Our living-room, bedroom and reception range has no chair that lets the sitter turn to face company.
We need a design for an upholstered swivel armchair on a legged base, sold by furniture shops and online.

1. Volume: 2,000 a year.
2. Sitters up to 100 kg, for 50,000 sittings. The back takes a lean of 300 N. One arm takes 600 N downward as someone gets up, or 250 N outward at its front.
3. It must not tip when a 100 kg sitter's weight is 50 mm behind the seat's front edge, whichever way the seat faces.
4. Unloaded seat height 450 to 560 mm; at least 430 mm between the arms and 400 mm of seat depth.
5. Overall height 1,000 mm at most. The whole chair must turn inside a clear circle of 1,050 mm.
6. It turns fully both ways under the sitter's own push. With a 75 kg person sitting well back, 20 N at the front of an arm must be enough.
7. Lifted by the seat, the chair stays in one piece.
8. It ships in one carton, 800 x 700 x 800 mm inside. Buyers may finish the base at home with one hand tool, and must be able to replace a damaged leg.
9. Chair mass 20 kg at most, so that one person can carry it upstairs.
10. Dry indoor rooms; it must not mark wooden floors. No fasteners in view from standing height.
11. Works cost of 170 euros at most, without the carton.
12. We are a mid-sized furniture works with sewing and upholstery rooms, welding, lacquer and powder lines, CNC turning and milling, tube and sheet bending, laser cutting, veneer pressing, steam bending, foam cutting and a joinery shop. Suppliers offer castings, plastic and foam mouldings, gas springs, bearings and general hardware.

**Design reasoning**

**A sitter on the front edge sets the loads**

I add a tenth to the 100 kg sitter and design for 1,080 N. Arms and back get margin too: 450 N on the back, 700 N down and 300 N outward on an arm.

The seat's front edge lies 303 mm ahead of the swivel axis, and the back cushion about 149 mm behind it. That gives 450 mm of depth. The worst seat load is on the front rail, 258 mm from the axis: 1,080 N x 0.258 m = 279 N m. This moment goes through seat plate, spindle and hub into the legs.

**Five feet inside the turning circle**

The seat can face any way over the base, so the shortest distance from the axis to a tipping line counts. Five glides at 340 mm give 340 x cos 36° = 275 mm, outside the 253 mm of need 3. The chair's own weight adds to that.

Someone getting up by the arms needs the full 275 mm, as shown below. Three legs would need glides at 275 / cos 60° = 550 mm for it, outside the 525 mm radius allowed. Four would need 275 / cos 45° = 389 mm; with 16 mm of toe beyond the glide they would reach 109 mm past the arms and could be tripped over. Five reach 60 mm past them, for one more leg, fin and weld on each chair. Their toes are cut off upright, since pointed ones would add 56 mm.

**Legs that come off for the carton**

With its legs on, the chair is about 680 mm across and 885 mm high, too tall for the carton. With the legs off, shell and hub measure about 592 x 643 x 714 mm, and the five legs stack 160 mm thick in the 208 mm beside them. The upholstery leaves the works finished, and only the legs are left to the buyer.

With the sitter over one leg on an uneven floor, only that foot and the two far ones may touch. It then carries 1,080 x (258 + 275) / (340 + 275) = 936 N. A single bolt at mid-height of the leg's 107 mm inner end would have about 53 mm of lever, so it would pull with nearly 5.5 kN.

Instead, each leg slides over a steel fin in a slot in its underside. The leg presses on the fin near the hub, and two M6 bolts hold it 147 mm further out on average. They share 936 x 310 / 147 = 2.0 kN. They go in from below with a 5 mm hexagon key, so nothing shows and one leg can be changed alone.

The fin is 12 mm S355 steel. At 40 mm from the hub it is 27 mm deep, and bends with 1,970 N x 115 mm / (12 x 27² / 6) = about 155 MPa.

The legs are 32 mm ash, with the grain along the upper edge. Counting only the 19 mm of wood beside the slot, about 75 mm deep, the leg bends with about 10 MPa.

**A spindle that turns easily and does not wobble**

A gas-lift column brings height adjustment that nobody asked for, at a price. I use a fixed 25 mm steel spindle. Its weakest full section, the 24.7 mm spigot, sees 279,000 / (π x 24.7³ / 32) = 189 MPa. A 20 mm spindle would reach 355 MPa, above the 345 MPa yield point of S355 at that thickness.

A 51105 thrust ball bearing carries the weight. Two oil-filled bronze bushes, 53 mm between centres, take the tilt: 279 N m / 0.053 m = 5.3 kN each, or 10.5 MPa on 25 x 20 mm. A common 25 mm ball bearing is 47 mm outside and would leave almost no wall in the 48.3 mm hub tube; the bushes need only a 30 mm bore.

The 0.06 mm of play over 53 mm moves the seat's front edge by about 0.3 mm. A washer and circlip below the hub lift the base with the seat.

**A sprung seat over a stiff box**

On a board, the sitter's weight would press 50 mm of light foam flat, and thicker foam takes up seat height. So eight elastic straps, 50 mm wide, cross the top of a 90 mm high ash box. Two ash bearers run beneath them and rest on the 8 mm steel seat plate. Over 60 mm stays free between straps and bearer nuts.

The side rails are notched over the bearers and rest on their ends, so the sitter's weight presses wood on wood. With 1,080 N on the front rail, the front bearer carries 1,080 x (258 + 65) / 130 = 2.7 kN. Each end bends with 1,340 N x 147 mm / (80 x 25² / 6) = 24 MPa. Glue and six screws hold the rails down on the rear bearer against 1.6 kN.

The back posts are 45 x 50 mm ash, leaning 16°. They are rebated to 25 mm where they lap the side rails. There, 225 N on each post at 405 mm gives 225 x 405 / (25 x 45² / 6) = 11 MPa.

**Light arms braced against an outward push**

A pair of 18 mm arm panels would weigh about 1 kg more than 9 mm ones, half of the margin under 20 kg. I use 9 mm pine plywood on a thin pine frame.

The front post runs down past the end of the bottom rail. Post and panel are together 24 mm thick where the outward push bends the arm. Counting the post's 40 mm width alone, 300 N x 209 mm / (40 x 24² / 6) = 16 MPa. Two screws also hold the panel to the rail's front corner, where the push tries to peel it off. Only the 9 mm panel joins post to rail, and its stress there still has to be worked out.

The arms end 200 mm ahead of the axis, because someone getting up leans on them when no weight is left on the seat. A hand on the front end presses 334 mm from the axis, and the feet tip at 275 mm: 600 N x 59 mm = 35 N m, against 49 N m from the chair's 18 kg. Arms that ended at 358 mm would put the hand at 447 mm and tip the chair with 103 N m.

Each arm's two bolts sit 25 mm either side of the axis, clear of the bearer screws. Three screws through the back post hold the arm's rear down with 700 N x 200 / 215 = 650 N.

**What 2,000 a year and 170 euros allow**

Four foam moulds at an assumed 8,000 euros each would add 16 euros to every chair of the first year. All pads are therefore contour-cut or die-cut from slab foam, which asks for one constant profile along each pad. The foam is 23 kg/m3, which also saves mass.

- **Timber:** sawn from planed stock with straight or mitred ends and drilled in jigs. Ash goes into the legs, seat box and back frame, which carry the sitter; cheaper pine goes into the arm frames, corner blocks and tacking rail. The legs are routed.
- **Steel:** plate and fins are laser-cut. The hub is turned from thick tube, and its bore and bearing seat are finished after the fins are welded on, since welding distorts them. The running faces are masked for the black powder coat.
- **Covers:** polyester suede, cut and sewn. Their edges turn under or behind the frame, where the staples are hidden.

**Bought parts**

Bearing, bushes, washers, circlip, bolts, T-nuts, M6 wood inserts, screws, staples, webbing, buttons, twine and plastic glides are standard items. The seat, arm and leg bolts have a locking patch, because the chair is rocked in use.

**Order of assembly**

1. Weld the fins to the hub, finish the bore, coat, and press in the bushes.
2. Weld the spindle to the seat plate and coat it.
3. Glue and screw the seat box and fill over the side screws ahead of the arms, where only the seat cover hides them. Then staple on straps and strap cover.
4. Build the back frame with its straps and fix it to the box.
5. Pad and cover seat and back, then draw in the buttons.
6. Build and cover the arms, bolt them on and screw them to the back posts.
7. Close the outer back and the underside, and bolt the plate under the shell while no fin stands in the way of the bolts. Then set the spindle in the bearing and fit washer and circlip.
8. Pack the legs with inserts and glides fitted; the buyer bolts them on.

**Check against the brief**

- **Volume:** no piece needs a mould, but the working hours for 2,000 chairs a year are still to be added up.
- **Strength and 50,000 sittings:** to be tested. The highest static stresses above are 189 MPa in steel that yields at 345, and 24 MPa in ash that breaks near 100. I estimate over 100,000 cycles for the steel welds and spindle, but the weld stresses must be calculated to confirm it.
- **Tipping:** met, 275 mm against 253 mm.
- **Seat:** met; 508 mm high (450 to 560), 480 mm between the arms (at least 430), about 450 mm deep (at least 400).
- **Space:** met; 885 mm high (at most 1,000), turning in a circle of about 825 mm (at most 1,050).
- **Turning:** met by calculation. With 736 N sitting 60 mm off the axis and friction of 0.1, the bushes resist with 2.1 N m, or 10.5 N at the arm's front, against the 20 N allowed. Someone perched on the front rail needs about 45 N.
- **Lifting:** met, with 0.5 mm of end play; the circlip carries only the base, under 180 N, and can hold kilonewtons.
- **Carton and legs:** met; one key fits all five legs.
- **Mass:** about 18 kg by estimate; to be weighed.
- **Dry rooms:** met, with powder-coated steel and lacquered legs.
- **Floors:** to be tested with the plastic glides.
- **Hidden fasteners:** met; covers hide those in the shell, and the others sit under seat and legs.
- **Cost:** not costed. Slab foam, pine in the arms, a fixed spindle and standard hardware serve it.

Two weak spots remain at the feet and arms. The feet still reach about 60 mm beyond the arms, where a toe can catch. And 250 N outward on an arm's front needs a sitter to hold it: the push tips with 165 N m, against 49 N m from the empty chair and 207 N m with 75 kg on the seat. Both stay open: the works has yet to say whether it can take that reach, and whether the empty chair must withstand the push.

Three more points are unresolved. The thrust bearing is greased once and shielded only by its recess, not sealed; it needs a seal unless the grease proves to last 50,000 sittings. The seat rails' inner edges are left square under the straps, which may wear the webbing; they must be rounded before release. The hold of the leg inserts in the wood still needs a pull test.

The chair is not released until the open points above are settled and it has been weighed, costed and tested for tipping as someone gets up.

design.py (build123d, millimetres) builds the pieces and their assembly, and ends with product, the parts list, where each made piece names the folder of its shop programs. Its other words: bodies: what moves as one, the first standing still; joins: how the copies of a body hold; joints: a tree, each at 0 in the pose drawn; flexible: thin and springy; order: each copy with the way it comes from, and how far; show: about six seconds of the product at work; carries: the load of its use; yearly: how many are made in a year; spec: the ratings, loads, sizes and flows of such a product. Part 1 of 2:

FILE: design.py
"""Swivel armchair: an upholstered timber shell that turns on a steel hub with five wooden legs. It faces -x."""
import math
from collections import namedtuple
from functools import cache

from build123d import *


LEFT, RIGHT = -1, 1
SIDES = (LEFT, RIGHT)
UP, DOWN, AHEAD, ALONG_Y = (0, 0, 1), (0, 0, -1), (-1, 0, 0), (0, 1, 0)

# Shell
FRAME_Z = 358  # underside of the frame
HALF = 239  # half width of the seat box and the back frame
BACK_X, RAKE = 194, 16  # foot of the back frame's rear face, and its lean
FRONT_RAKE = 11  # lean of the fronts of arms and seat
CLOTH = 1  # one thickness for suede, webbing and nonwoven
WRAP = 25  # how far a cover turns round the frame
FLAP, SNIP = 20, 2  # a stapled flap, and the room that a cover leaves round a post
TIMBER = 25

# Seat box and seat
RAIL_H, FRONT_X, REAR_X = 90, -270, 145
BEARER_W, NOTCH_PLAY, BOLT_PITCH, T_NUT_D = 80, 0.2, 130, 10
BLOCK_W, BLOCK_L, BLOCK_SCREW = 40, 70, 42
STRAP_W, STRAP_PITCH, STRAPS, STRAP_INSET = 50, 90, 4, 3
SEAT_H, SEAT_CROWN, SEAT_LIP, SEAT_LEDGE = 141, 8, 12, 17
SEAT_NOSE_R, SEAT_TAIL_R, SEAT_HEEL_R = 35, 20, 6

# Back; heights run along the posts
POST_W, POST_D, BACK_H = 50, 45, 505
PAD_FOOT, BACK_STRAP_H = 100, (170, 330)
ROLL_R, BROW_R, SIDE_R = 27, 58, 16  # the top's rear and front roundings, and the sides'
BACK_FRONT = [(102, BACK_H + ROLL_R - BROW_R), (102, 420), (83, 300), (84, 190), (86, PAD_FOOT)]  # thickness of pad and frame together, height
SEAM_Y, SEAM_DEPTH, BOXING_Y = 80, 4, 236
BUTTON_D, BUTTON_T, BUTTON_ROWS, DIMPLE_D, DIMPLE_DEPTH = 24, 8, (250, 410), 50, 12
EYE_AT, TWINE_D, TWINE_SPAN, NEEDLE_D = 5.5, 1.5, 12, 3
STRIP_W, STRIP_T, STRIP_FOOT, RIDGE_R, RIDGE_Y = 23, 3, 3, 8, 4
TACK_W, TACK_T = 14, 1.5
LABEL_W, LABEL_H, LABEL_T, LABEL_AT = 32, 32, 0.5, 100

# Arms, measured under the cloth
ARM_X, ARM_H, ARM_T = -145, 302, 54
ARM_NOSE_R, ARM_EDGE_R, ARM_REAR_R, ARM_FOOT_R = 24, 22, 50, 6
ARM_INSET, PANEL_T, BATTEN_W, BATTEN_T, ARM_RAIL_H, LINER_T = 23, 9, 40, 15, 70, 2
ARM_ROLL_L = 270

# Legs, as (radius, height) in their middle plane
LEGS, BASE_TURN = 5, -7
LEG_T, LEG_IN, LEG_TOP, LEG_KNEE, SOLE_Z = 32, 30, 320, 213, 12
TOE, BLUNT, HEEL, LEG_SLOPE = 412, 356, 324, 40  # the upper edge runs towards TOE, but the leg is cut off upright at BLUNT
LEG_ROUND, LEG_EASE = 12, 2
GLIDE_AT, GLIDE_D, GLIDE_H, GLIDE_SCREW = 340, 24, 7, 20

# Each leg sits on a steel fin, in a slot in its underside
FIN_T, FIN_L, FIN_ROOT, FIN_TIP, FIN_LAND = 12, 180, 38, 15, 50
BEVEL_H, BEVEL_L = 5, 16  # the root's lower corner is cut back for the weld, at 45 degrees to the hub
SLOT_W, BACKING = 13, 30  # the slot's width, and the wood over it
M6, M6_CLEAR, LEG_BOLT_L, LEG_BOLT_X = 6, 6.6, 30, (140, 170)
INSERT_D, INSERT_L, INSERT_PILOT = 12, 20, 10  # screw-in insert DIN 7965 M6

# Hub and swivel
HUB_D, HUB_Z, LEAD_L, LEAD = 48.3, 258, 1, 0.4
RECESS_D, RECESS_H, HOUSING_D, HOUSING_H = 43, 7, 42.04, 3
BUSH_D, BUSH_L, BUSH_GRIP = 30, 20, 0.04  # sintered bush ISO 2795, 25 x 30 x 20, in an H7 bore
M8, M8_CLEAR = 8, 9
WASHER_D, WASHER_BORE, WASHER_T = 16, 8.4, 1.6
SPINDLE_D, SPINDLE_PLAY, SHOULDER_D, SHOULDER_H, WELD_LAND, SPINDLE_TIP = 25, 0.06, 35, 8, 10, 3
BEARING_D, BEARING_H, BEARING_EDGE, SHOULDER_R = 42, 11, 0.6, 0.5  # thrust ball bearing 51105; its edge clears the shoulder's root
GROOVE_D, GROOVE_W, CLIP_T = 23.9, 1.3, 1.2  # circlip DIN 471, 25 x 1.2
SHIM_D, SHIM_T, END_PLAY = 35, 2, 0.5
PLATE_W, PLATE_T, PLATE_R = 160, 8, 12

# Wood screws and bolts
LONG, SHORT, POST_SCREW_L, SCREW_D, SCREW_CLEAR, SCREW_HEAD = 70, 45, 80, 4, 4.5, 8
PILOT, PINE_PILOT, PILOT_L, DRILL_POINT = 3, 2.6, 42, 118
RAIL_SCREW_Z, BEARER_SCREW_X, BACK_SCREW_X, LAP_SCREW_H, TIE_SCREW_H = (18, 72), (-25, 0, 25), (-10, 10), (36, 70), (140, 195, 250)
SEAT_BOLT_L, ARM_BOLT_L, ARM_BOLT_X, ARM_BOLT_Z = 35, 65, (-25, 25), 40
WIDE_WASHER_D, WIDE_WASHER_T = 24, 2
PANEL_SCREW_L, PAN_HEAD_H, PANEL_SCREW_END, PANEL_SCREW_Z = 30, 2.8, 20, (15, 55)  # pan-head screws DIN 7996 at the front end of the arm's bottom rail

# Staples
STAPLE_L, FRAME_STAPLE_L, STRAP_STAPLE_X, STRAP_STAPLE_Y = 12, 20, (-4, 4), (-12, 12)
SEAT_STAPLE_X, ARM_STAPLE_X, DUST_STAPLE_X = (-200, 0, 120), (-52, 0, 120), (-230, -120, 140)
EDGE_STAPLE_Y, DUST_STAPLE_Y = (-140, 0, 140), (-70, 70)
BACK_STAPLE_H, STRIP_STAPLE_H, ARM_STAPLE_H = (130, 290, 440), (110, 230, 350, 470), (110, 170, 225)


def tan(degrees):
    return math.tan(math.radians(degrees))


def cos(degrees):
    return math.cos(math.radians(degrees))


def at(point, z_dir, x_dir=None):
    return Plane(point, x_dir=x_dir, z_dir=z_dir).location


# The shell's pieces are placed from the frame's underside, the back's from the foot of its rear face.
SHELL = Pos(0, 0, FRAME_Z)
BACK = Pos(BACK_X, 0, 0) * Rot(0, RAKE, 0)
INNER, RAIL_MID = HALF - TIMBER, HALF - TIMBER / 2
MID_X = (FRONT_X + REAR_X) / 2
PAD_Z = RAIL_H + 2 * CLOTH
ARM_Y = HALF + 2 * CLOTH
FLAP_Y = HALF - POST_W - SNIP
PLATE_Z = FRAME_Z - PLATE_T
BEARING_Z = PLATE_Z - SHOULDER_H - BEARING_H
SHIM_Z = HUB_Z - END_PLAY - SHIM_T

# ---------------------------------------------------------------- Timber frame

Stick = namedtuple("Stick", "w h length start end", defaults=(0, 0))  # along z, with its ends mitred about y
Bore = namedtuple("Bore", "place d depth sink", defaults=(0,))

SIDE_RAIL = Stick(RAIL_H, TIMBER, BACK_X + RAIL_H / 2 * tan(RAKE) - FRONT_X, 0, RAKE)
CROSS_RAIL = Stick(RAIL_H, TIMBER, 2 * INNER)
BEARER = Stick(BEARER_W, TIMBER, 2 * HALF)
BLOCK = Stick(BLOCK_W, TIMBER, BLOCK_L, 45, -45)
POST_FOOT = -POST_D / 2 * tan(RAKE)
POST = Stick(POST_D, POST_W, BACK_H - POST_FOOT, RAKE, 0)
BACK_RAIL = Stick(POST_D, TIMBER, 2 * (HALF - POST_W))

ACROSS = at((0, -INNER, 0), (0, 1, 0), (0, 0, 1))
SIDE_RAIL_AT = {s: at((FRONT_X, s * RAIL_MID, RAIL_H / 2), (1, 0, 0), (0, 0, 1)) for s in SIDES}
ENDS = [Pos(MID_X, 0, 0) * Rot(0, 0, a) * Pos(FRONT_X - MID_X, 0, 0) for a in (0, 180)]
CROSS_RAIL_AT = [end * Pos(TIMBER / 2, 0, RAIL_H / 2) * ACROSS for end in ENDS]
BEARER_AT = [at((s * BOLT_PITCH / 2, -HALF, TIMBER / 2), (0, 1, 0), (1, 0, 0)) for s in SIDES]
BLOCK_Z = RAIL_H / 2
BLOCK_AT = [end * at((TIMBER, s * (INNER - BLOCK_L * cos(45)), BLOCK_Z), (1, s, 0), (-1, s, 0)) for end in ENDS for s in SIDES]
POST_AT = {s: BACK * Pos(-POST_D / 2, s * (HALF - POST_W / 2), POST_FOOT) for s in SIDES}
BACK_RAIL_HEIGHTS = (PAD_FOOT + TIMBER / 2, BACK_H - TIMBER / 2)
BACK_RAIL_AT = [BACK * at((-POST_D / 2, POST_W - HALF, h), (0, 1, 0), (1, 0, 0)) for h in BACK_RAIL_HEIGHTS]
TACK_RAIL_AT = at((BACK_X, -INNER + TIMBER, 0), (0, 1, 0), (0, 0, 1))
TACK_RAIL_SECTION = [(0, 0), (TIMBER, TIMBER * tan(RAKE)), (TIMBER, -POST_D), (0, -POST_D)]

# Screws and bolts, by the face of the timber under the head
RAIL_SCREWS = {s: [end * at((TIMBER / 2, s * turn * HALF, z), (0, s * turn, 0)) for end, turn in zip(ENDS, (1, -1)) for z in RAIL_SCREW_Z] for s in SIDES}
BEARER_SCREWS = {s: [at((b * BOLT_PITCH / 2 + x, s * RAIL_MID, 0), DOWN) for b in SIDES for x in BEARER_SCREW_X] for s in SIDES}
BLOCK_SIDE_SCREWS = {s: [at((x, s * HALF, BLOCK_Z), (0, s, 0)) for x in (FRONT_X + TIMBER + BLOCK_SCREW, REAR_X - TIMBER - BLOCK_SCREW)] for s in SIDES}
BLOCK_END_SCREWS = [end * at((0, s * (INNER - BLOCK_SCREW), BLOCK_Z), (-1, 0, 0)) for end in ENDS for s in SIDES]
LAP_SCREWS = {s: [BACK * at((-POST_D / 2, s * HALF, h), (0, s, 0)) for h in LAP_SCREW_H] for s in SIDES}
BACK_SCREWS = {s: [BACK * at((-POST_D / 2 + x, s * HALF, h), (0, s, 0)) for h in BACK_RAIL_HEIGHTS for x in BACK_SCREW_X] for s in SIDES}
TACK_RAIL_SCREWS = {s: [at((BACK_X - POST_D / 2, s * HALF, TIMBER / 2), (0, s, 0))] for s in SIDES}
TIE_SCREWS = {s: [BACK * at((-(POST_D + ARM_INSET) / 2, s * (HALF - POST_W), h), (0, -s, 0)) for h in TIE_SCREW_H] for s in SIDES}
ARM_BOLTS = {s: [at((x, s * INNER, ARM_BOLT_Z), (0, -s, 0)) for x in ARM_BOLT_X] for s in SIDES}
BOLTS = [Pos(a * BOLT_PITCH / 2, b * BOLT_PITCH / 2, 0) for a in SIDES for b in SIDES]


def clearance(place, screws, through):
    return [Bore(place.inverse() * screw, SCREW_CLEAR, through, SCREW_HEAD) for screw in screws]


def pilots(place, screws, skip, depth, d=PILOT):
    return [Bore(place.inverse() * screw * Pos(0, 0, -skip), d, depth) for screw in screws]


def both(screws, part=slice(None)):
    return screws[LEFT][part] + screws[RIGHT][part]


SIDE_RAIL_BORES = {s: clearance(SIDE_RAIL_AT[s], RAIL_SCREWS[s] + BLOCK_SIDE_SCREWS[s] + LAP_SCREWS[s] + TACK_RAIL_SCREWS[s], TIMBER)
                   + pilots(SIDE_RAIL_AT[s], BEARER_SCREWS[s], TIMBER, PILOT_L) + pilots(SIDE_RAIL_AT[s], ARM_BOLTS[s], 0, TIMBER, M8_CLEAR) for s in SIDES}
CROSS_RAIL_BORES = pilots(CROSS_RAIL_AT[0], both(RAIL_SCREWS, slice(2)), TIMBER, PILOT_L) + clearance(CROSS_RAIL_AT[0], BLOCK_END_SCREWS[:2], TIMBER)
BEARER_BORES = clearance(BEARER_AT[0], both(BEARER_SCREWS, slice(3)), TIMBER) + [Bore(BEARER_AT[0].inverse() * bolt * Pos(0, 0, TIMBER), T_NUT_D, TIMBER) for bolt in BOLTS[:2]]
BLOCK_BORES = pilots(BLOCK_AT[0], [BLOCK_SIDE_SCREWS[LEFT][0], BLOCK_END_SCREWS[0]], TIMBER, SHORT - TIMBER, PINE_PILOT)
POST_BORES = {s: pilots(POST_AT[s], LAP_SCREWS[s], TIMBER, POST_W - TIMBER) + clearance(POST_AT[s], BACK_SCREWS[s] + TIE_SCREWS[s], POST_W)
              + [Bore(POST_AT[s].inverse() * TACK_RAIL_SCREWS[s][0] * Pos(0, 0, -TIMBER), SCREW_CLEAR, POST_W - TIMBER)] for s in SIDES}
BACK_RAIL_BORES = pilots(BACK_RAIL_AT[0], both(BACK_SCREWS, slice(2)), POST_W, POST_SCREW_L - POST_W)
TACK_RAIL_BORES = pilots(TACK_RAIL_AT, both(TACK_RAIL_SCREWS), POST_W, POST_SCREW_L - POST_W, PINE_PILOT)


def drilled(blank, bores):
    with BuildPart() as piece:
        add(blank)
        for bore in bores:
            with Locations(bore.place):
                Cylinder(bore.d / 2, bore.depth, align=(Align.CENTER, Align.CENTER, Align.MAX), mode=Mode.SUBTRACT)
                if bore.sink:
                    Cone(0, bore.sink / 2, bore.sink / 2, align=(Align.CENTER, Align.CENTER, Align.MAX), mode=Mode.SUBTRACT)
    return piece.part


def sawn(stick):
    x, start, end = stick.w / 2, tan(stick.start), tan(stick.end)
    with BuildPart() as piece:
        with BuildSketch(Plane.XZ):
            Polygon((-x, -x * start), (x, x * start), (x, stick.length + x * end), (-x, stick.length - x * end), align=None)
        extrude(amount=stick.h / 2, both=True)
    return piece.part


def make_side_rail(side):
    """It is notched over the two bearers, and rests on their ends."""
    with BuildPart() as rail:
        add(sawn(SIDE_RAIL))
        with Locations(*[(-RAIL_H / 2, 0, s * BOLT_PITCH / 2 - FRONT_X) for s in SIDES]):
            Box(2 * TIMBER, 2 * TIMBER, BEARER_W + NOTCH_PLAY, mode=Mode.SUBTRACT)
    return drilled(rail.part, SIDE_RAIL_BORES[side])


def make_cross_rail():
    return drilled(sawn(CROSS_RAIL), CROSS_RAIL_BORES)


def make_bearer():
    return drilled(sawn(BEARER), BEARER_BORES)


def make_corner_block():
    return drilled(sawn(BLOCK), BLOCK_BORES)


LAP_SHOULDER = RAIL_H / cos(RAKE)


def make_back_post(side):
    """Its foot is rebated for the side rail, and stands on it with a level shoulder."""
    with BuildPart() as post:
        add(sawn(POST))
        with Locations(at((0, side * POST_W / 2, LAP_SHOULDER), (-tan(RAKE), 0, 1), (1, 0, tan(RAKE)))):
            Box(3 * POST_D, 2 * TIMBER, 2 * RAIL_H, align=(Align.CENTER, Align.CENTER, Align.MAX), mode=Mode.SUBTRACT)
    return drilled(post.part, POST_BORES[side])


def make_back_rail():
    return drilled(sawn(BACK_RAIL), BACK_RAIL_BORES)


def make_tacking_rail():
    with BuildPart() as rail:
        with BuildSketch():
            Polygon(*TACK_RAIL_SECTION, align=None)
        extrude(amount=BACK_RAIL.length, dir=(0, 0, 1))
    return drilled(rail.part, TACK_RAIL_BORES)


def flat(outline, thickness, holes=(), hole_d=0, window=None):
    with BuildPart() as piece:
        with BuildSketch():
            Polygon(*outline, align=None)
            if holes:
                with Locations(*holes):
                    Circle(hole_d / 2, mode=Mode.SUBTRACT)
            if window:
                Polygon(*window, align=None, mode=Mode.SUBTRACT)
        extrude(amount=thickness, dir=(0, 0, 1))
    return piece.part


def oblong(x0, y0, x1, y1):
    return [(x0, y0), (x1, y0), (x1, y1), (x0, y1)]


# ---------------------------------------------------------------- Arm frames


def arm_front(z, inset=0):
    return ARM_X - z * tan(FRONT_RAKE) + inset / cos(FRONT_RAKE)


def arm_rear(z, inset=0):
    return BACK_X + z * tan(RAKE) - inset / cos(RAKE)


def arm_outline(low, high, front, rear):
    return [(arm_front(low, front), low), (arm_rear(low, rear), low), (arm_rear(high, rear), high), (arm_front(high, front), high)]


ARM_TOP = ARM_H - ARM_INSET
PANEL_OUTLINE = arm_outline(0, ARM_TOP, ARM_INSET, ARM_INSET)
LINER_OUTLINE = arm_outline(ARM_RAIL_H, ARM_TOP, ARM_INSET, ARM_INSET + POST_D)
PANEL_Y = ARM_Y + TIMBER
LINING_T = TIMBER - BATTEN_T - LINER_T


def arm_rail(z, w, h, front, rear):
    """A level member of the arm, between two insets from the arm's front and rear: the stick and its place."""
    return Stick(w, h, arm_rear(z, rear) - arm_front(z, front), -FRONT_RAKE, RAKE), at((arm_front(z, front), 0, z), (1, 0, 0), (0, 0, 1))


def arm_post(x, z, w, h, lean):
    return Stick(w, h, (ARM_TOP - z) / cos(lean), lean, lean), Pos(x, 0, z) * Rot(0, lean, 0)


# The front post runs down to the arm's underside; the bottom rail ends against it, and is screwed to the panel there
ARM_FRAME = {
    "Arm bottom rail": arm_rail(ARM_RAIL_H / 2, ARM_RAIL_H, TIMBER, ARM_INSET + BATTEN_W, ARM_INSET),
    "Arm front post": arm_post(arm_front(0, ARM_INSET + BATTEN_W / 2), 0, BATTEN_W, BATTEN_T, -FRONT_RAKE),
    "Arm rear post": arm_post(arm_rear(ARM_RAIL_H, ARM_INSET + POST_D / 2), ARM_RAIL_H, POST_D, TIMBER, RAKE),
    "Arm top rail": arm_rail(ARM_TOP - BATTEN_W / 2, BATTEN_W, BATTEN_T, ARM_INSET + BATTEN_W, ARM_INSET + POST_D),
    "Arm liner rail": arm_rail(ARM_RAIL_H + TIMBER / 2, TIMBER, BATTEN_T, ARM_INSET + BATTEN_W, ARM_INSET + POST_D),
}
ARM_FRAME_AT = {name: {s: Pos(0, s * (PANEL_Y - stick.h / 2), 0) * place for s in SIDES} for name, (stick, place) in ARM_FRAME.items()}
PANEL_SCREW_HOLES = [(arm_front(z, ARM_INSET + BATTEN_W + PANEL_SCREW_END), z) for z in PANEL_SCREW_Z]
PANEL_SCREWS = {s: [at((x, s * (PANEL_Y + PANEL_T), z), (0, s, 0)) for x, z in PANEL_SCREW_HOLES] for s in SIDES}
ARM_BORES = {name: pilots(ARM_FRAME_AT[name][RIGHT], screws[RIGHT], skip + 2 * CLOTH, TIMBER, d)
             for name, screws, skip, d in (("Arm bottom rail", ARM_BOLTS, TIMBER, T_NUT_D), ("Arm rear post", TIE_SCREWS, POST_W, PINE_PILOT))}
ARM_BORES["Arm bottom rail"] += pilots(ARM_FRAME_AT["Arm bottom rail"][LEFT], PANEL_SCREWS[LEFT], PANEL_T, TIMBER, PINE_PILOT)  # right through, to suit either arm
PANEL_HOLES = [(x, ARM_BOLT_Z) for x in ARM_BOLT_X]


def in_arm(side, y, thickness):
    """The place of a sheet that lies from y outward in that arm."""
    return Pos(0, side * (y + thickness / 2) + thickness / 2, 0) * Rot(90, 0, 0)


def make_arm_member(name):
    return drilled(sawn(ARM_FRAME[name][0]), ARM_BORES.get(name, []))


def make_arm_panel():
    return drilled(flat(PANEL_OUTLINE, PANEL_T, PANEL_HOLES, T_NUT_D), [Bore(Pos(x, z, PANEL_T), SCREW_CLEAR, PANEL_T) for x, z in PANEL_SCREW_HOLES])


def make_arm_liner():
    return flat(LINER_OUTLINE, LINER_T)


def make_arm_lining():
    return flat(LINER_OUTLINE, LINING_T)


# ---------------------------------------------------------------- Pads and covers
# The pads are contour-cut from slab foam
# The wadding that fills out their corners and the back's panels is left off


def block(x0, y0, z0, x1, y1, z1):
    return Solid.make_box(x1 - x0, y1 - y0, z1 - z0, Plane((x0, y0, z0)))

@cache
def arm_body(side, skin=0):
    """The padded arm, from its inner face outward; with skin, over the cloth."""
    outline = arm_outline(-skin, ARM_H + skin, -skin, -skin)
    with BuildPart() as outer:
        with BuildSketch(Plane.XZ.offset(ARM_T)) as profile:
            Polygon(*outline, align=None)
            fillet(profile.vertices().sort_by(Axis.X)[0], ARM_NOSE_R + skin)
        extrude(amount=-2 * ARM_T - skin)
        fillet(outer.faces().sort_by(Axis.Y)[-1].edges().sort_by(Axis.X)[-1], ARM_REAR_R + skin)
        fillet(outer.faces().sort_by(Axis.Y)[-1].edges().sort_by(Axis.Z)[-1], ARM_EDGE_R + skin)
        fillet(outer.faces().sort_by(Axis.Z)[0].edges().sort_by(Axis.Y)[-1], ARM_FOOT_R + skin)
    with BuildPart() as inner:
        with BuildSketch(Plane.XZ.offset(skin)) as profile:
            Polygon(*arm_outline(-skin, ARM_H + skin, -skin, -ARM_T), align=None)
            fillet(profile.vertices().sort_by(Axis.X)[0], ARM_NOSE_R + skin)
        extrude(amount=-2 * ARM_T)
        fillet(inner.faces().sort_by(Axis.Y)[0].edges().sort_by(Axis.Z)[-1], ARM_EDGE_R + skin)
    with BuildPart() as arm:
        add(outer.part)
        add(inner.part, mode=Mode.INTERSECT)
        if side == LEFT:
            mirror(about=Plane.XZ, mode=Mode.REPLACE)
    return arm.part


def extruded(profile, length):
    with BuildPart() as piece:
        extrude(profile, amount=length, dir=UP)
    return piece.part


ARM_PAD, ARM_PAD_AT = arm_rail(ARM_H / 2, ARM_H, ARM_T, ARM_INSET, ARM_REAR_R)
FRONT_ROLL_AT = [Pos(ARM_X, s * (ARM_Y + ARM_T / 2), 0) * Rot(0, -FRONT_RAKE, 0) * Pos(0, 0, ARM_FOOT_R) for s in SIDES]

REAR_ROLL_AT = [BACK * Pos(0, s * ARM_Y, ARM_FOOT_R + ARM_ROLL_L / 2) * Rot(90 - 90 * s, 0, 0) * Pos(0, 0, -ARM_ROLL_L / 2) for s in SIDES]


def arm_pad_profile(side):
    """It lines the panel, and hooks over the top of the frame."""
    with BuildSketch() as profile:
        Rectangle(ARM_H, ARM_T)
        fillet(profile.vertices().group_by(Axis.X)[-1], ARM_EDGE_R)
        fillet(profile.vertices().group_by(Axis.X)[0], ARM_FOOT_R)
        with Locations((-ARM_H / 2, side * ARM_T / 2)):
            Rectangle(2 * ARM_TOP, 2 * (TIMBER + PANEL_T), mode=Mode.SUBTRACT)
    return profile.sketch


def make_arm_pad(side):
    with BuildPart() as pad:
        add(sawn(ARM_PAD))
        extrude(arm_pad_profile(side), amount=2 * ARM_PAD.length, both=True, mode=Mode.INTERSECT)
    return pad.part


def front_roll_profile():
    with BuildSketch() as profile:
        Rectangle(ARM_INSET, ARM_T, align=(Align.MIN, Align.CENTER))
        fillet(profile.vertices().group_by(Axis.X)[0], ARM_EDGE_R)
    return profile.sketch


def make_front_roll():
    return extruded(front_roll_profile(), ARM_ROLL_L)


def rear_roll_profile():
    with BuildSketch() as profile:
        Rectangle(2 * ARM_REAR_R, ARM_T, align=(Align.MAX, Align.MIN))
        fillet(profile.vertices().group_by(Axis.X)[-1].sort_by(Axis.Y)[-1], ARM_REAR_R)
        split(bisect_by=Plane.YZ.offset(-ARM_REAR_R))
        Polygon(*oblong(-ARM_REAR_R, 0, -ARM_INSET, TIMBER + PANEL_T), align=None, mode=Mode.SUBTRACT)
    return profile.sketch


def make_rear_roll():
    return extruded(rear_roll_profile(), ARM_ROLL_L)


def mouth(plane, outline):
    """The opening that a cover leaves on the frame, inside its stapled edges."""
    with BuildPart() as opening:
        with BuildSketch(plane):
            Polygon(*outline, align=None)
        extrude(amount=2 * CLOTH, taper=50)
        extrude(opening.faces().sort_by(Axis(plane.origin, plane.z_dir))[-1], amount=WRAP)
    return opening.part


INNER_COVER_OUTLINE = arm_outline(FLAP, ARM_TOP, ARM_INSET, ARM_INSET + FLAP)


def arm_mouth(side):
    return mouth(Plane(at((0, 0, 0), (0, -side, 0), (1, 0, 0))), [(x, side * z) for x, z in INNER_COVER_OUTLINE][::side])


def bolt_pins(y, way):
    # Pins on the last, which pierce the cloth at y for the arm bolts
    return [at((x, y, ARM_BOLT_Z), (0, way, 0)) * rod(T_NUT_D, -CLOTH, WRAP) for x in ARM_BOLT_X]


def make_arm_cover(side):
    """The outer panel. It is sewn to the inner one along top and front only; its rear and lower flaps are folded in and stapled once it is on."""
    with BuildPart() as cover:
        add(arm_body(side, CLOTH))
        add([arm_body(side), arm_mouth(side)], mode=Mode.SUBTRACT)
    return cover.part


def make_inner_arm_cover():
    # Its seam runs round the arm's inner face
    return flat(INNER_COVER_OUTLINE, CLOTH, PANEL_HOLES, T_NUT_D)


def seat_profile(skin=0):
    """The padded seat box, from the side."""
    front, top = FRONT_X - SEAT_LIP - skin, SEAT_H + skin
    heel = (REAR_X - SEAT_LEDGE + skin * tan(45 + RAKE / 2), PAD_Z + skin)
    nose, tail = (front - top * tan(FRONT_RAKE), top), (heel[0] + (SEAT_H - PAD_Z) * tan(RAKE), top)
    with BuildSketch() as profile:
        with BuildLine():
            Polyline(nose, (front, -skin), (REAR_X, -skin), (REAR_X, PAD_Z + skin), heel, tail)
            SagittaArc(nose, tail, SEAT_CROWN)
        make_face()
        for corner, radius in ((nose, SEAT_NOSE_R + skin), (tail, SEAT_TAIL_R + skin), (heel, SEAT_HEEL_R - skin)):
            fillet(profile.vertices().sort_by_distance(corner)[0], radius)
    return profile.sketch


def seat_body(skin=0):
    with BuildPart() as seat:
        extrude(Plane.XZ * seat_profile(skin), amount=HALF + skin, both=True)
    return seat.part


def seat_mouth():
    return mouth(Plane((0, 0, 0), (1, 0, 0), DOWN), oblong(FRONT_X + WRAP, WRAP - HALF, REAR_X + WRAP, HALF - WRAP))


def seat_pad_profile():
    with BuildSketch() as profile:
        add(seat_profile())
        Polygon(*oblong(FRONT_X, 0, REAR_X, PAD_Z), align=None, mode=Mode.SUBTRACT)
    return profile.sketch


def make_seat_pad():
    return extruded(seat_pad_profile(), 2 * HALF)


def make_seat_cover():
    with BuildPart() as cover:
        add(seat_body(CLOTH))
        add([seat_body(), seat_mouth(), *bolt_pins(-HALF, LEFT), *bolt_pins(HALF, RIGHT)], mode=Mode.SUBTRACT)
    return cover.part


def back_profile(sunk, skin=0):
    """The back from the side, with its top and front sunk by that much."""
    roll, brow = ROLL_R - sunk, BROW_R - sunk + skin
    top, thick = BACK_H + roll + skin, BACK_FRONT[0][0]
    front = [(sunk - skin - t, h - skin * (h == PAD_FOOT)) for t, h in BACK_FRONT]
    with BuildSketch() as profile:
        with BuildLine():
            Polyline(front[-1], (skin, PAD_FOOT - skin), (skin, BACK_H))
            RadiusArc((skin, BACK_H), (-roll, top), -roll - skin)
            Line((-roll, top), (BROW_R - thick, top))
            RadiusArc((BROW_R - thick, top), front[0], -brow)
            Spline(front, tangents=[(0, -1), (0, -1)])
        make_face()
    return profile.sketch


BUTTONS = [(s * SEAM_Y, h) for s in SIDES for h in BUTTON_ROWS]


def button_x(height):
    """The floor of a button's dimple."""
    (t0, h0), (t1, h1) = next(pair for pair in zip(BACK_FRONT, BACK_FRONT[1:]) if pair[1][1] <= height)
    return DIMPLE_DEPTH - t1 - (t0 - t1) * (height - h1) / (h0 - h1)


@cache
def back_body(skin=0):
    """The padded back: three puffed panels between two seams, with a dimple at each button."""
    shoulder, r = HALF - SIDE_R, SIDE_R + skin
    middle = [(0, 0), (SEAM_Y / 2, 1), (SEAM_Y, SEAM_DEPTH)]
    middle = [(-y, sunk) for y, sunk in middle[:0:-1]] + middle
    outer = [(SEAM_Y + (shoulder - SEAM_Y) * k / 3, sunk) for k, sunk in enumerate((SEAM_DEPTH, 1, 0, 0))]
    edge = [(shoulder + r * cos(90 - a), r * (1 - cos(a))) for a in range(0, 91, 18)]
    ball = (DIMPLE_D ** 2 / 4 + DIMPLE_DEPTH ** 2) / (2 * DIMPLE_DEPTH)
    with BuildPart() as back:
        for rows in (outer, edge):
            loft([Plane.XZ.offset(-y) * back_profile(sunk, skin) for y, sunk in rows])
        mirror(about=Plane.XZ)
        loft([Plane.XZ.offset(-y) * back_profile(sunk, skin) for y, sunk in middle])
        with Locations(*[(button_x(h) - ball, y, h) for y, h in BUTTONS]):
            Sphere(ball - skin, mode=Mode.SUBTRACT)
    return back.part


BACK_PAD_L = 2 * (HALF - SIDE_R + math.floor(math.sqrt(SIDE_R ** 2 - (SIDE_R - SEAM_DEPTH) ** 2)))
BACK_PAD_BORES = [Bore(at((button_x(h) - DIMPLE_DEPTH, h, BACK_PAD_L / 2 + y), AHEAD), DIMPLE_D, DIMPLE_DEPTH / 2) for y, h in BUTTONS]


def back_pad_profile():
    with BuildSketch() as profile:
        add(back_profile(SEAM_DEPTH))
        Polygon(*oblong(-POST_D - CLOTH, 0, WRAP, BACK_H), align=None, mode=Mode.SUBTRACT)
    return profile.sketch


def make_back_pad():
    """It hooks over the top rail, and has a conical recess for each button."""
    r, deep = DIMPLE_D / 2, DIMPLE_DEPTH / 2
    recess = turned([(0, 0), (r, 0), (r, -deep), (0, -deep - r / tan(DRILL_POINT / 2))])
    with BuildPart() as pad:
        extrude(back_pad_profile(), amount=BACK_PAD_L, dir=UP)
        add([bore.place * recess for bore in BACK_PAD_BORES], mode=Mode.SUBTRACT)
    return pad.part


def post_gap(side):
    with BuildPart() as gap:
        for drop in (0, FLAP):
            with BuildSketch(Plane.XY.offset(PAD_FOOT - drop)):
                Polygon(*oblong(drop - POST_D - SNIP, side * (FLAP_Y + drop), 0, side * HALF), align=None)
        loft()
    return gap.part


def back_mouth():
    """The cover is open behind and cut round the posts; between them a flap is pulled through under the lower rail and turned up."""
    half = [(FLAP_Y, PAD_FOOT + FLAP), (FLAP_Y, PAD_FOOT - WRAP), (HALF - WRAP, PAD_FOOT - WRAP), (HALF - WRAP, BACK_H - WRAP)]
    return [mouth(Plane.YZ, half + [(-y, h) for y, h in half[::-1]]), post_gap(LEFT), post_gap(RIGHT)]


BACK_SEAMS = (-2 * HALF, -BOXING_Y, -SEAM_Y, SEAM_Y, BOXING_Y, 2 * HALF)
BACK_PANELS = ("Left back boxing", "Left back cover", "Middle back cover", "Right back cover", "Right back boxing")


def back_slice(name, beyond=0):
    k = BACK_PANELS.index(name)
    return block(-BACK_H, BACK_SEAMS[k] - beyond, 0, BACK_H, BACK_SEAMS[k + 1] + beyond, 2 * BACK_H)


def make_back_cover(name):
    """One of the five panels that are sewn together."""
    with BuildPart() as cover:
        add(back_body(CLOTH))
        add([back_body(), *back_mouth()], mode=Mode.SUBTRACT)
        add(back_slice(name), mode=Mode.INTERSECT)
    return cover.part


def outer_back_body(skin=0, beyond=0):
    """What the outer back is drawn over: the rear of the back, and a strip of the underside."""
    top, front = BACK_H * cos(RAKE) + beyond, BACK_X - WRAP - beyond
    with BuildPart() as body:
        with BuildSketch(Plane.XZ) as profile:
            Polygon((front, -skin), (arm_rear(-skin, -CLOTH - skin), -skin), (arm_rear(top, -CLOTH - skin), top), (front, top), align=None)
            fillet(profile.vertices().group_by(Axis.Y)[0].sort_by(Axis.X)[-1], CLOTH + skin)
        extrude(amount=HALF + CLOTH + beyond, both=True)
    return body.part


def make_outer_back():
    with BuildPart() as cloth:
        add(outer_back_body(CLOTH))
        add(outer_back_body(), mode=Mode.SUBTRACT)
    return cloth.part


STRIP_L = BACK_H - STRIP_FOOT
STRIP_AT = [BACK * Pos(2 * CLOTH, s * (HALF + CLOTH - STRIP_W / 2), STRIP_FOOT) for s in SIDES]


def strip_body(skin=0, beyond=0):
    """Two ridges with a line of stitching between them."""
    with BuildPart() as body:
        with BuildSketch(Plane.XY.offset(-beyond)):
            with Locations((STRIP_T - RIDGE_R, -RIDGE_Y), (STRIP_T - RIDGE_R, RIDGE_Y)):
                Circle(RIDGE_R + skin)
        extrude(amount=STRIP_L + 2 * beyond)
    return body.part


def make_closing_strip():
    with BuildPart() as strip:
        add(strip_body(CLOTH))
        add(strip_body(), mode=Mode.SUBTRACT)
        split(bisect_by=Plane.YZ)
    return strip.part


TACK_OUTLINE = oblong(-TACK_W / 2, 1, TACK_W / 2, STRIP_L - 1)
LABEL_OUTLINE = oblong(0, 0, LABEL_W + 4, LABEL_H)
LABEL_PLACE = BACK * at((2 * CLOTH, STRIP_W - HALF - CLOTH - 4, LABEL_AT), (1, 0, 0), (0, 1, 0))
STRAP_COVER_OUTLINE = oblong(FRONT_X + STRAP_INSET, -HALF + STRAP_INSET, REAR_X - STRAP_INSET, HALF - STRAP_INSET)
DUST_OUTLINE = oblong(FRONT_X + STRAP_INSET, -HALF + STRAP_INSET, BACK_X - STRAP_INSET, HALF - STRAP_INSET)
DUST_WINDOW = oblong(-PLATE_W / 2 - 1, -PLATE_W / 2 - 1, PLATE_W / 2 + 1, PLATE_W / 2 + 1)


def make_tack_strip():
    return flat(TACK_OUTLINE, TACK_T)


def make_label():
    return flat(LABEL_OUTLINE, LABEL_T)


def make_strap_cover():
    return flat(STRAP_COVER_OUTLINE, CLOTH)


def make_dust_cover():
    return flat(DUST_OUTLINE, CLOTH, window=DUST_WINDOW)


# ---------------------------------------------------------------- Base

LEG_AT = at((TOE, 0, SOLE_Z), (0, -1, 0), (1, 0, -tan(LEG_SLOPE)))  # the leg's x runs along its upper edge, with the grain
LEG_OUTLINE = [tuple((LEG_AT.inverse() * Pos(r, 0, z)).position)[:2] for r, z in
               [(BLUNT, SOLE_Z), (BLUNT, SOLE_Z + (TOE - BLUNT) * tan(LEG_SLOPE)), (TOE - (LEG_TOP - SOLE_Z) / tan(LEG_SLOPE), LEG_TOP), (LEG_IN, LEG_TOP), (LEG_IN, LEG_KNEE), (HEEL, SOLE_Z)]]
FIN_AT = at((HUB_D / 2, 0, SOLE_Z + (TOE - HUB_D / 2) * tan(LEG_SLOPE) - BACKING / cos(LEG_SLOPE)), (0, -1, 0), (1, 0, -tan(LEG_SLOPE)))
FIN_DOWN, FIN_KNEE = Vector(cos(90 - LEG_SLOPE), -cos(LEG_SLOPE)), Vector(FIN_L - FIN_LAND, -FIN_TIP)
FIN_BEVEL = [FIN_DOWN * FIN_ROOT + (FIN_KNEE - FIN_DOWN * FIN_ROOT).normalized() * BEVEL_L, FIN_DOWN * (FIN_ROOT - BEVEL_H)]
FIN_OUTLINE = [(0, 0), (FIN_L, 0), (FIN_L, -FIN_TIP), *[(p.X, p.Y) for p in (FIN_KNEE, *FIN_BEVEL)]]
FIN_BORES = [Bore(at((x, -FIN_TIP, 0), (0, -1, 0)), M6_CLEAR, FIN_TIP) for x in LEG_BOLT_X]
LEG_BOLT_AT = [FIN_AT * bore.place for bore in FIN_BORES]
SLOT_END = (LEG_AT.inverse() * FIN_AT).position.X + FIN_L  # the middle of its round end
LEG_BORES = pilots(LEG_AT, LEG_BOLT_AT, FIN_TIP, INSERT_L + 1, INSERT_PILOT) + pilots(LEG_AT, [at((GLIDE_AT, 0, SOLE_Z), DOWN)], 0, GLIDE_SCREW + 1)
SPOKES = [Rot(0, 0, 360 / LEGS * k) for k in range(LEGS)]


def make_leg():
    with BuildPart() as leg:
        with BuildSketch():
            Polygon(*LEG_OUTLINE, align=None)
        extrude(amount=LEG_T / 2, both=True)
        fillet(leg.edges().sort_by(SortBy.LENGTH)[-4:-2], LEG_EASE)
        with BuildPart(mode=Mode.INTERSECT) as rounded:
            Box(4 * TOE, TOE, LEG_T, align=(Align.CENTER, Align.MAX, Align.CENTER))
            fillet(rounded.edges().filter_by(Axis.X).group_by(Axis.Y)[-1], LEG_ROUND)
        with BuildSketch(Plane.XZ.offset(BACKING)):
            with Locations((SLOT_END - FIN_L, 0)):
                SlotCenterToCenter(2 * FIN_L, SLOT_W)
        extrude(amount=TOE, mode=Mode.SUBTRACT)
    return drilled(leg.part, LEG_BORES)


def make_fin():
    """The leg bears on its upper edge at the root, and is bolted down to its tip."""
    with BuildPart() as fin:
        with BuildSketch():
            Polygon(*FIN_OUTLINE, align=None)
        extrude(amount=FIN_T / 2, both=True)
    return drilled(fin.part, FIN_BORES)


def ring(outside, bore, height):
    with BuildPart() as piece:
        with BuildSketch():
            Circle(outside / 2)
            Circle(bore / 2, mode=Mode.SUBTRACT)
        extrude(amount=height)
    return piece.part


def turned(profile):
    with BuildPart() as piece:
        with BuildSketch(Plane.XZ):
            Polygon(*profile, align=None)
        revolve(axis=Axis.Z)
    return piece.part


HUB_FLOOR = BEARING_Z - HUB_Z
HUB_H = HUB_FLOOR + RECESS_H


def make_hub():
    # A bore for the two bushes, a seat for the housing washer of the 51105 bearing, and a recess round its cage
    r, recess, housing, step = BUSH_D / 2, RECESS_D / 2, HOUSING_D / 2, HUB_FLOOR + HOUSING_H
    return turned([(r + LEAD, 0), (HUB_D / 2, 0), (HUB_D / 2, HUB_H), (recess, HUB_H), (recess, step + LEAD_L), (housing, step), (housing, HUB_FLOOR),
                   (r + LEAD, HUB_FLOOR), (r, HUB_FLOOR - LEAD_L), (r, LEAD_L)])


# Heights on the spindle, from the underside of the seat plate
SPINDLE_TOP = PLATE_T + WELD_LAND
SEAT_END = -SHOULDER_H - BEARING_H
GROOVE_Z = SHIM_Z - CLIP_T - PLATE_Z
SPINDLE_END = GROOVE_Z - SPINDLE_TIP
JOURNAL_D, SEAT_D, SPIGOT_D, CHAMFER = SPINDLE_D - SPINDLE_PLAY, SPINDLE_D - 0.02, SPINDLE_D - 0.3, 1


def make_spindle():
    # Spigot for the plate, shoulder, seat for the 51105 bearing, journal and DIN 471 groove
    r, seat, spigot = JOURNAL_D / 2, SEAT_D / 2, SPIGOT_D / 2
    with BuildPart() as spindle:
        with BuildSketch(Plane.XZ) as profile:
            Polygon((0, SPINDLE_END), (r - CHAMFER, SPINDLE_END), (r, SPINDLE_END + CHAMFER), (r, GROOVE_Z), (GROOVE_D / 2, GROOVE_Z), (GROOVE_D / 2, GROOVE_Z + GROOVE_W),
                    (r, GROOVE_Z + GROOVE_W), (r, SEAT_END), (seat, SEAT_END + CHAMFER), (seat, -SHOULDER_H), (SHOULDER_D / 2, -SHOULDER_H), (SHOULDER_D / 2, 0),
                    (spigot, 0), (spigot, SPINDLE_TOP - CHAMFER), (spigot - CHAMFER, SPINDLE_TOP), (0, SPINDLE_TOP), align=None)
            fillet(profile.vertices().sort_by_distance((seat, -SHOULDER_H))[0], SHOULDER_R)
        revolve(axis=Axis.Z)
    return spindle.part


def make_seat_plate():
    # Four ISO 273 clearance holes for M8 on a square
    with BuildPart() as plate:
        with BuildSketch():
            RectangleRounded(PLATE_W, PLATE_W, PLATE_R)
            Circle(SPINDLE_D / 2, mode=Mode.SUBTRACT)
            with Locations(*BOLTS):
                Circle(M8_CLEAR / 2, mode=Mode.SUBTRACT)
        extrude(amount=PLATE_T)
    return plate.part


# ---------------------------------------------------------------- Bought parts


def make_wood_screw(length):
    r = SCREW_D / 2
    return turned([(0, -length), (r, 1.2 * SCREW_D - length), (r, -r), (SCREW_HEAD / 2, 0), (0, 0)])


def make_panel_screw():
    r, head = SCREW_D / 2, SCREW_HEAD / 2
    return turned([(0, -PANEL_SCREW_L), (r, 1.2 * SCREW_D - PANEL_SCREW_L), (r, 0), (head, 0), (head, PAN_HEAD_H / 2), (r, PAN_HEAD_H), (0, PAN_HEAD_H)])


def make_staple(length):
    with BuildPart() as staple:
        with BuildSketch(Plane.XZ):
            Rectangle(12.8, length, align=(Align.CENTER, Align.MAX))
            with Locations((0, -0.7)):
                Rectangle(11.4, length, align=(Align.CENTER, Align.MAX), mode=Mode.SUBTRACT)
        extrude(amount=0.45, both=True)
    return staple.part


def hexagon(height, across=13):
    with BuildPart() as piece:
        with BuildSketch():
            RegularPolygon(across / 2, 6, major_radius=False)
        extrude(amount=height)
    return piece.part


def rod(d, low, high):
    return turned(oblong(0, low, d / 2, high))


def make_leg_bolt():
    return rod(10, 0, M6) + rod(M6, -LEG_BOLT_L, 0) - Pos(0, 0, M6 / 2) * hexagon(M6, 5)


def make_insert():
    return turned(oblong(M6 / 2, -INSERT_L, INSERT_D / 2, 0))


def make_bush():
    return ring(BUSH_D + BUSH_GRIP, SPINDLE_D, BUSH_L)


def make_bolt(length):
    return hexagon(5.3) + rod(M8, -length, 0)


def make_t_nut():
    # Its four prongs are left off
    return turned([(M8 / 2, -11), (T_NUT_D / 2, -11), (T_NUT_D / 2, 0), (11, 0), (11, 1.5), (M8 / 2, 1.5)])


def make_bearing_race():
    """The housing washer with the balls in their cage."""
    return ring(BEARING_D, SPINDLE_D + 1, BEARING_H - 3)


def make_bearing_washer():
    r, h = SPINDLE_D / 2, 3
    return turned([(r, 0), (BEARING_D / 2, 0), (BEARING_D / 2, h), (r + BEARING_EDGE, h), (r, h - BEARING_EDGE)])


def make_circlip():
    # Its two lugs for the pliers are left off
    with BuildPart() as clip:
        add(ring(30, GROOVE_D, CLIP_T))
        with Locations((GROOVE_D / 2, 0)):
            Box(10, 3, 10, mode=Mode.SUBTRACT)
    return clip.part

def make_glide():
    r = GLIDE_D / 2
    return turned([(0, 0), (r - 2, 0), (r, 2), (r, GLIDE_H - 2), (r - 3, GLIDE_H), (7, GLIDE_H + 1), (7, SOLE_Z),
                   (SCREW_D / 2, SOLE_Z), (SCREW_D / 2, SOLE_Z + GLIDE_SCREW - SCREW_D), (0, SOLE_Z + GLIDE_SCREW)])


def make_strap(length):
    """It dips under every other strap that it crosses."""
    top = [(-length / 2, 0)]
    for x in STRAP_PLACES[::2]:
        top += [(x - STRAP_W / 2 - 5, 0), (x - STRAP_W / 2, -CLOTH), (x + STRAP_W / 2, -CLOTH), (x + STRAP_W / 2 + 5, 0)]
    top.append((length / 2, 0))
    with BuildPart() as strap:
        with BuildSketch(Plane.XZ):
            Polygon(*top, *[(x, z + CLOTH) for x, z in top[::-1]], align=None)
        extrude(amount=STRAP_W / 2, both=True)
    return strap.part


def make_back_strap(buttons=()):
    """The needle parts its weave twice behind each button."""
    holes = [(y + s * TWINE_SPAN / 2, 0) for y in buttons for s in SIDES]
    return flat(oblong(-CROSS_STRAP / 2, -STRAP_W / 2, CROSS_STRAP / 2, STRAP_W / 2), CLOTH, holes, NEEDLE_D)


def make_button():
    """A covered dome with a wire eye behind it."""
    with BuildPart() as button:
        with BuildSketch(Plane.XZ):
            Ellipse(BUTTON_D / 2, BUTTON_T / 2)
            split(bisect_by=Plane.YZ)
        revolve(axis=Axis.Z)
        with Locations(Pos(0, 0, -EYE_AT) * Rot(90, 0, 0)):
            Torus(2, 0.5)
    return button.part

def make_twine(length):
    """A loop through the button's eye, needled through the pad and tied behind a strap."""
    with BuildPart() as twine:
        with BuildLine(Plane.YZ) as path:
            FilletPolyline(*oblong(-TWINE_SPAN / 2, -length, TWINE_SPAN / 2, 0), radius=TWINE_D, close=True)
        with BuildSketch(Plane(path.wire() @ 0, z_dir=path.wire() % 0)):
            Circle(TWINE_D / 2)
        sweep(path=path.wire())
    return twine.part


# ---------------------------------------------------------------- Places of straps, buttons and fasteners

STRAP_PLACES = [(k - (STRAPS - 1) / 2) * STRAP_PITCH for k in range(STRAPS)]
LONG_STRAP, CROSS_STRAP = REAR_X - FRONT_X - 2 * STRAP_INSET, 2 * (HALF - STRAP_INSET)
LONG_STRAP_AT = [Pos(MID_X, y, RAIL_H) * Rot(0, 0, 180 * k) for k, y in enumerate(STRAP_PLACES)]
CROSS_STRAP_AT = [Pos(MID_X + x, 0, RAIL_H) * Rot(0, 0, 180 * k - 90) for k, x in enumerate(STRAP_PLACES)]
BACK_STRAP_AT, BUTTON_STRAP_AT = ([BACK * at((-POST_D, 0, h), AHEAD, ALONG_Y) for h in rows] for rows in (BACK_STRAP_H, BUTTON_ROWS))
BUTTON_AT = {h: [BACK * at((button_x(h) - CLOTH - BUTTON_T / 2, s * SEAM_Y, h), (-1, 0, 0), (0, 0, 1)) for s in SIDES] for h in BUTTON_ROWS}
TWINE_L = {h: BUTTON_T / 2 + CLOTH - button_x(h) - EYE_AT - POST_D for h in BUTTON_ROWS}
TWINE_AT = {h: [place * Pos(0, 0, -EYE_AT - TWINE_D / 2) for place in BUTTON_AT[h]] for h in BUTTON_ROWS}
LOW_ROW, HIGH_ROW = BUTTON_ROWS


def under(x, y, layers=1, along=(1, 0, 0)):
    return at((x, y, -layers * CLOTH), (0, 0, -1), along)


def strap_staples(straps, length):
    return [strap * Pos(s * (length / 2 + STRAP_INSET - TIMBER / 2) + x, y, CLOTH) * Rot(0, 0, 90) for strap in straps for s in SIDES for x in STRAP_STAPLE_X for y in STRAP_STAPLE_Y]


def arm_staples(side):
    """Under the arm, and on its hidden inner face: the rear flap, and the inner panel's two free edges."""
    y, inward = side * (ARM_Y - CLOTH), (0, -side, 0)
    return ([under(x, side * (ARM_Y + TIMBER / 2)) for x in ARM_STAPLE_X] + [at((x, y, FLAP + 10), inward, AHEAD) for x in ARM_STAPLE_X]
            + [BACK * at((s * 10 - ARM_INSET - FLAP, y, h), inward, UP) for s in SIDES for h in ARM_STAPLE_H])


STAPLES = {
    "Strap staple": strap_staples(LONG_STRAP_AT, LONG_STRAP) + strap_staples(CROSS_STRAP_AT, CROSS_STRAP),
    "Back strap staple": strap_staples(BACK_STRAP_AT + BUTTON_STRAP_AT, CROSS_STRAP),
    "Strap cover staple": [Pos(MID_X + x, s * RAIL_MID, PAD_Z) for s in SIDES for x in (-2 * STRAP_PITCH, 2 * STRAP_PITCH)],
    "Seat staple": [under(x, s * RAIL_MID) for s in SIDES for x in SEAT_STAPLE_X] + [under(FRONT_X + TIMBER / 2, y, 1, ALONG_Y) for y in EDGE_STAPLE_Y]
                   + [Pos(REAR_X - SEAT_HEEL_R, y, PAD_Z + CLOTH) * Rot(0, 0, 90) for y in (-STRAP_PITCH, STRAP_PITCH)],
    "Back staple": [BACK * at((CLOTH, s * (HALF - WRAP + 4), h), (1, 0, 0), (0, 0, 1)) for s in SIDES for h in BACK_STAPLE_H]
                   + [BACK * at((CLOTH, y, h), (1, 0, 0), ALONG_Y) for h in BACK_RAIL_HEIGHTS for y in EDGE_STAPLE_Y],
    **{s: arm_staples(s) for s in SIDES},
    "Hem staple": [under(BACK_X - WRAP / 2, y, 1, ALONG_Y) for y in EDGE_STAPLE_Y],
    "Strip staple": [strip * at((TACK_T, 0, h), (1, 0, 0), (0, 0, 1)) for strip in STRIP_AT for h in STRIP_STAPLE_H],
    "Dust staple": [under(x, s * RAIL_MID, 2) for s in SIDES for x in DUST_STAPLE_X] + [under(x, y, 2, ALONG_Y) for x in (FRONT_X + TIMBER / 2, BACK_X - WRAP / 2) for y in DUST_STAPLE_Y],
}
STAPLE_AT = [place for places in STAPLES.values() for place in places]
FRAME_STAPLE_AT = [ARM_FRAME_AT[name][s] * at((0, 0, stick.length * k), (0, s * way, 0), (0, 0, 1)) * Pos(0, 0, stick.h / 2 + PANEL_T)
                   for s in SIDES for name, (stick, _) in ARM_FRAME.items() for way in [1 if "post" in name else -1] for k in (0.15, 0.85)]
LONG_SCREWS = {"box": both(RAIL_SCREWS), "bearer": both(BEARER_SCREWS), "tie": both(TIE_SCREWS)}
SHORT_SCREWS = {"block": both(BLOCK_SIDE_SCREWS) + BLOCK_END_SCREWS, "lap": both(LAP_SCREWS)}
POST_SCREWS = {"back": both(BACK_SCREWS), "foot": both(TACK_RAIL_SCREWS)}
T_NUTS = {"seat": [bolt * Pos(0, 0, TIMBER) for bolt in BOLTS],
          **{s: [bolt * Pos(0, 0, INNER - PANEL_Y - PANEL_T) * Rot(180, 0, 0) for bolt in ARM_BOLTS[s]] for s in SIDES}}
BASE = Rot(0, 0, BASE_TURN)
LEG_BOLTS = [turn * place for turn in SPOKES for place in LEG_BOLT_AT]


def copies(piece, places, base=SHELL):
    return [base * place * piece for place in places]


if __name__ == "__main__":
    frame = {name: copies(make_arm_member(name), ARM_FRAME_AT[name].values()) for name in ARM_FRAME}
    assembly = Compound(children=[
        *copies(make_leg(), [turn * LEG_AT for turn in SPOKES], BASE),  # Leg
        *copies(make_glide(), [turn * Pos(GLIDE_AT, 0, 0) for turn in SPOKES], BASE),  # Glide
        BASE * Pos(0, 0, HUB_Z) * make_hub(),  # Hub-1
        *copies(make_fin(), [turn * FIN_AT for turn in SPOKES], BASE),  # Fin
        *copies(make_insert(), [place * Pos(0, 0, -FIN_TIP) for place in LEG_BOLTS], BASE),  # Insert
        *copies(make_leg_bolt(), LEG_BOLTS, BASE),  # Leg bolt
        *copies(make_bush(), [Pos(0, 0, HUB_Z), Pos(0, 0, BEARING_Z - BUSH_L)], BASE),  # Bush
        Pos(0, 0, BEARING_Z) * make_bearing_race(),  # Bearing race-1
        Pos(0, 0, BEARING_Z + BEARING_H - 3) * make_bearing_washer(),  # Bearing washer-1
        Pos(0, 0, PLATE_Z) * make_spindle(),  # Spindle-1
        Pos(0, 0, PLATE_Z) * make_seat_plate(),  # Seat plate-1
        Pos(0, 0, SHIM_Z) * ring(SHIM_D, SPINDLE_D, SHIM_T),  # Support washer-1
        Pos(0, 0, SHIM_Z - CLIP_T) * make_circlip(),  # Circlip-1
        *copies(ring(WASHER_D, WASHER_BORE, WASHER_T), [bolt * Pos(0, 0, -PLATE_T - WASHER_T) for bolt in BOLTS]),  # Washer
        *copies(make_bolt(SEAT_BOLT_L), [bolt * Pos(0, 0, -PLATE_T - WASHER_T) * Rot(180, 0, 0) for bolt in BOLTS]),  # Seat bolt
        *copies(ring(WIDE_WASHER_D, WASHER_BORE, WIDE_WASHER_T), both(ARM_BOLTS)),  # Wide washer
        *copies(make_bolt(ARM_BOLT_L), [bolt * Pos(0, 0, WIDE_WASHER_T) for bolt in both(ARM_BOLTS)]),  # Arm bolt
        *copies(make_t_nut(), sum(T_NUTS.values(), [])),  # T-nut
        SHELL * SIDE_RAIL_AT[LEFT] * make_side_rail(LEFT),  # Left side rail-1
        SHELL * SIDE_RAIL_AT[RIGHT] * make_side_rail(RIGHT),  # Right side rail-1
        *copies(make_cross_rail(), CROSS_RAIL_AT),  # Cross rail
        *copies(make_bearer(), BEARER_AT),  # Bearer
        *copies(make_corner_block(), BLOCK_AT),  # Corner block
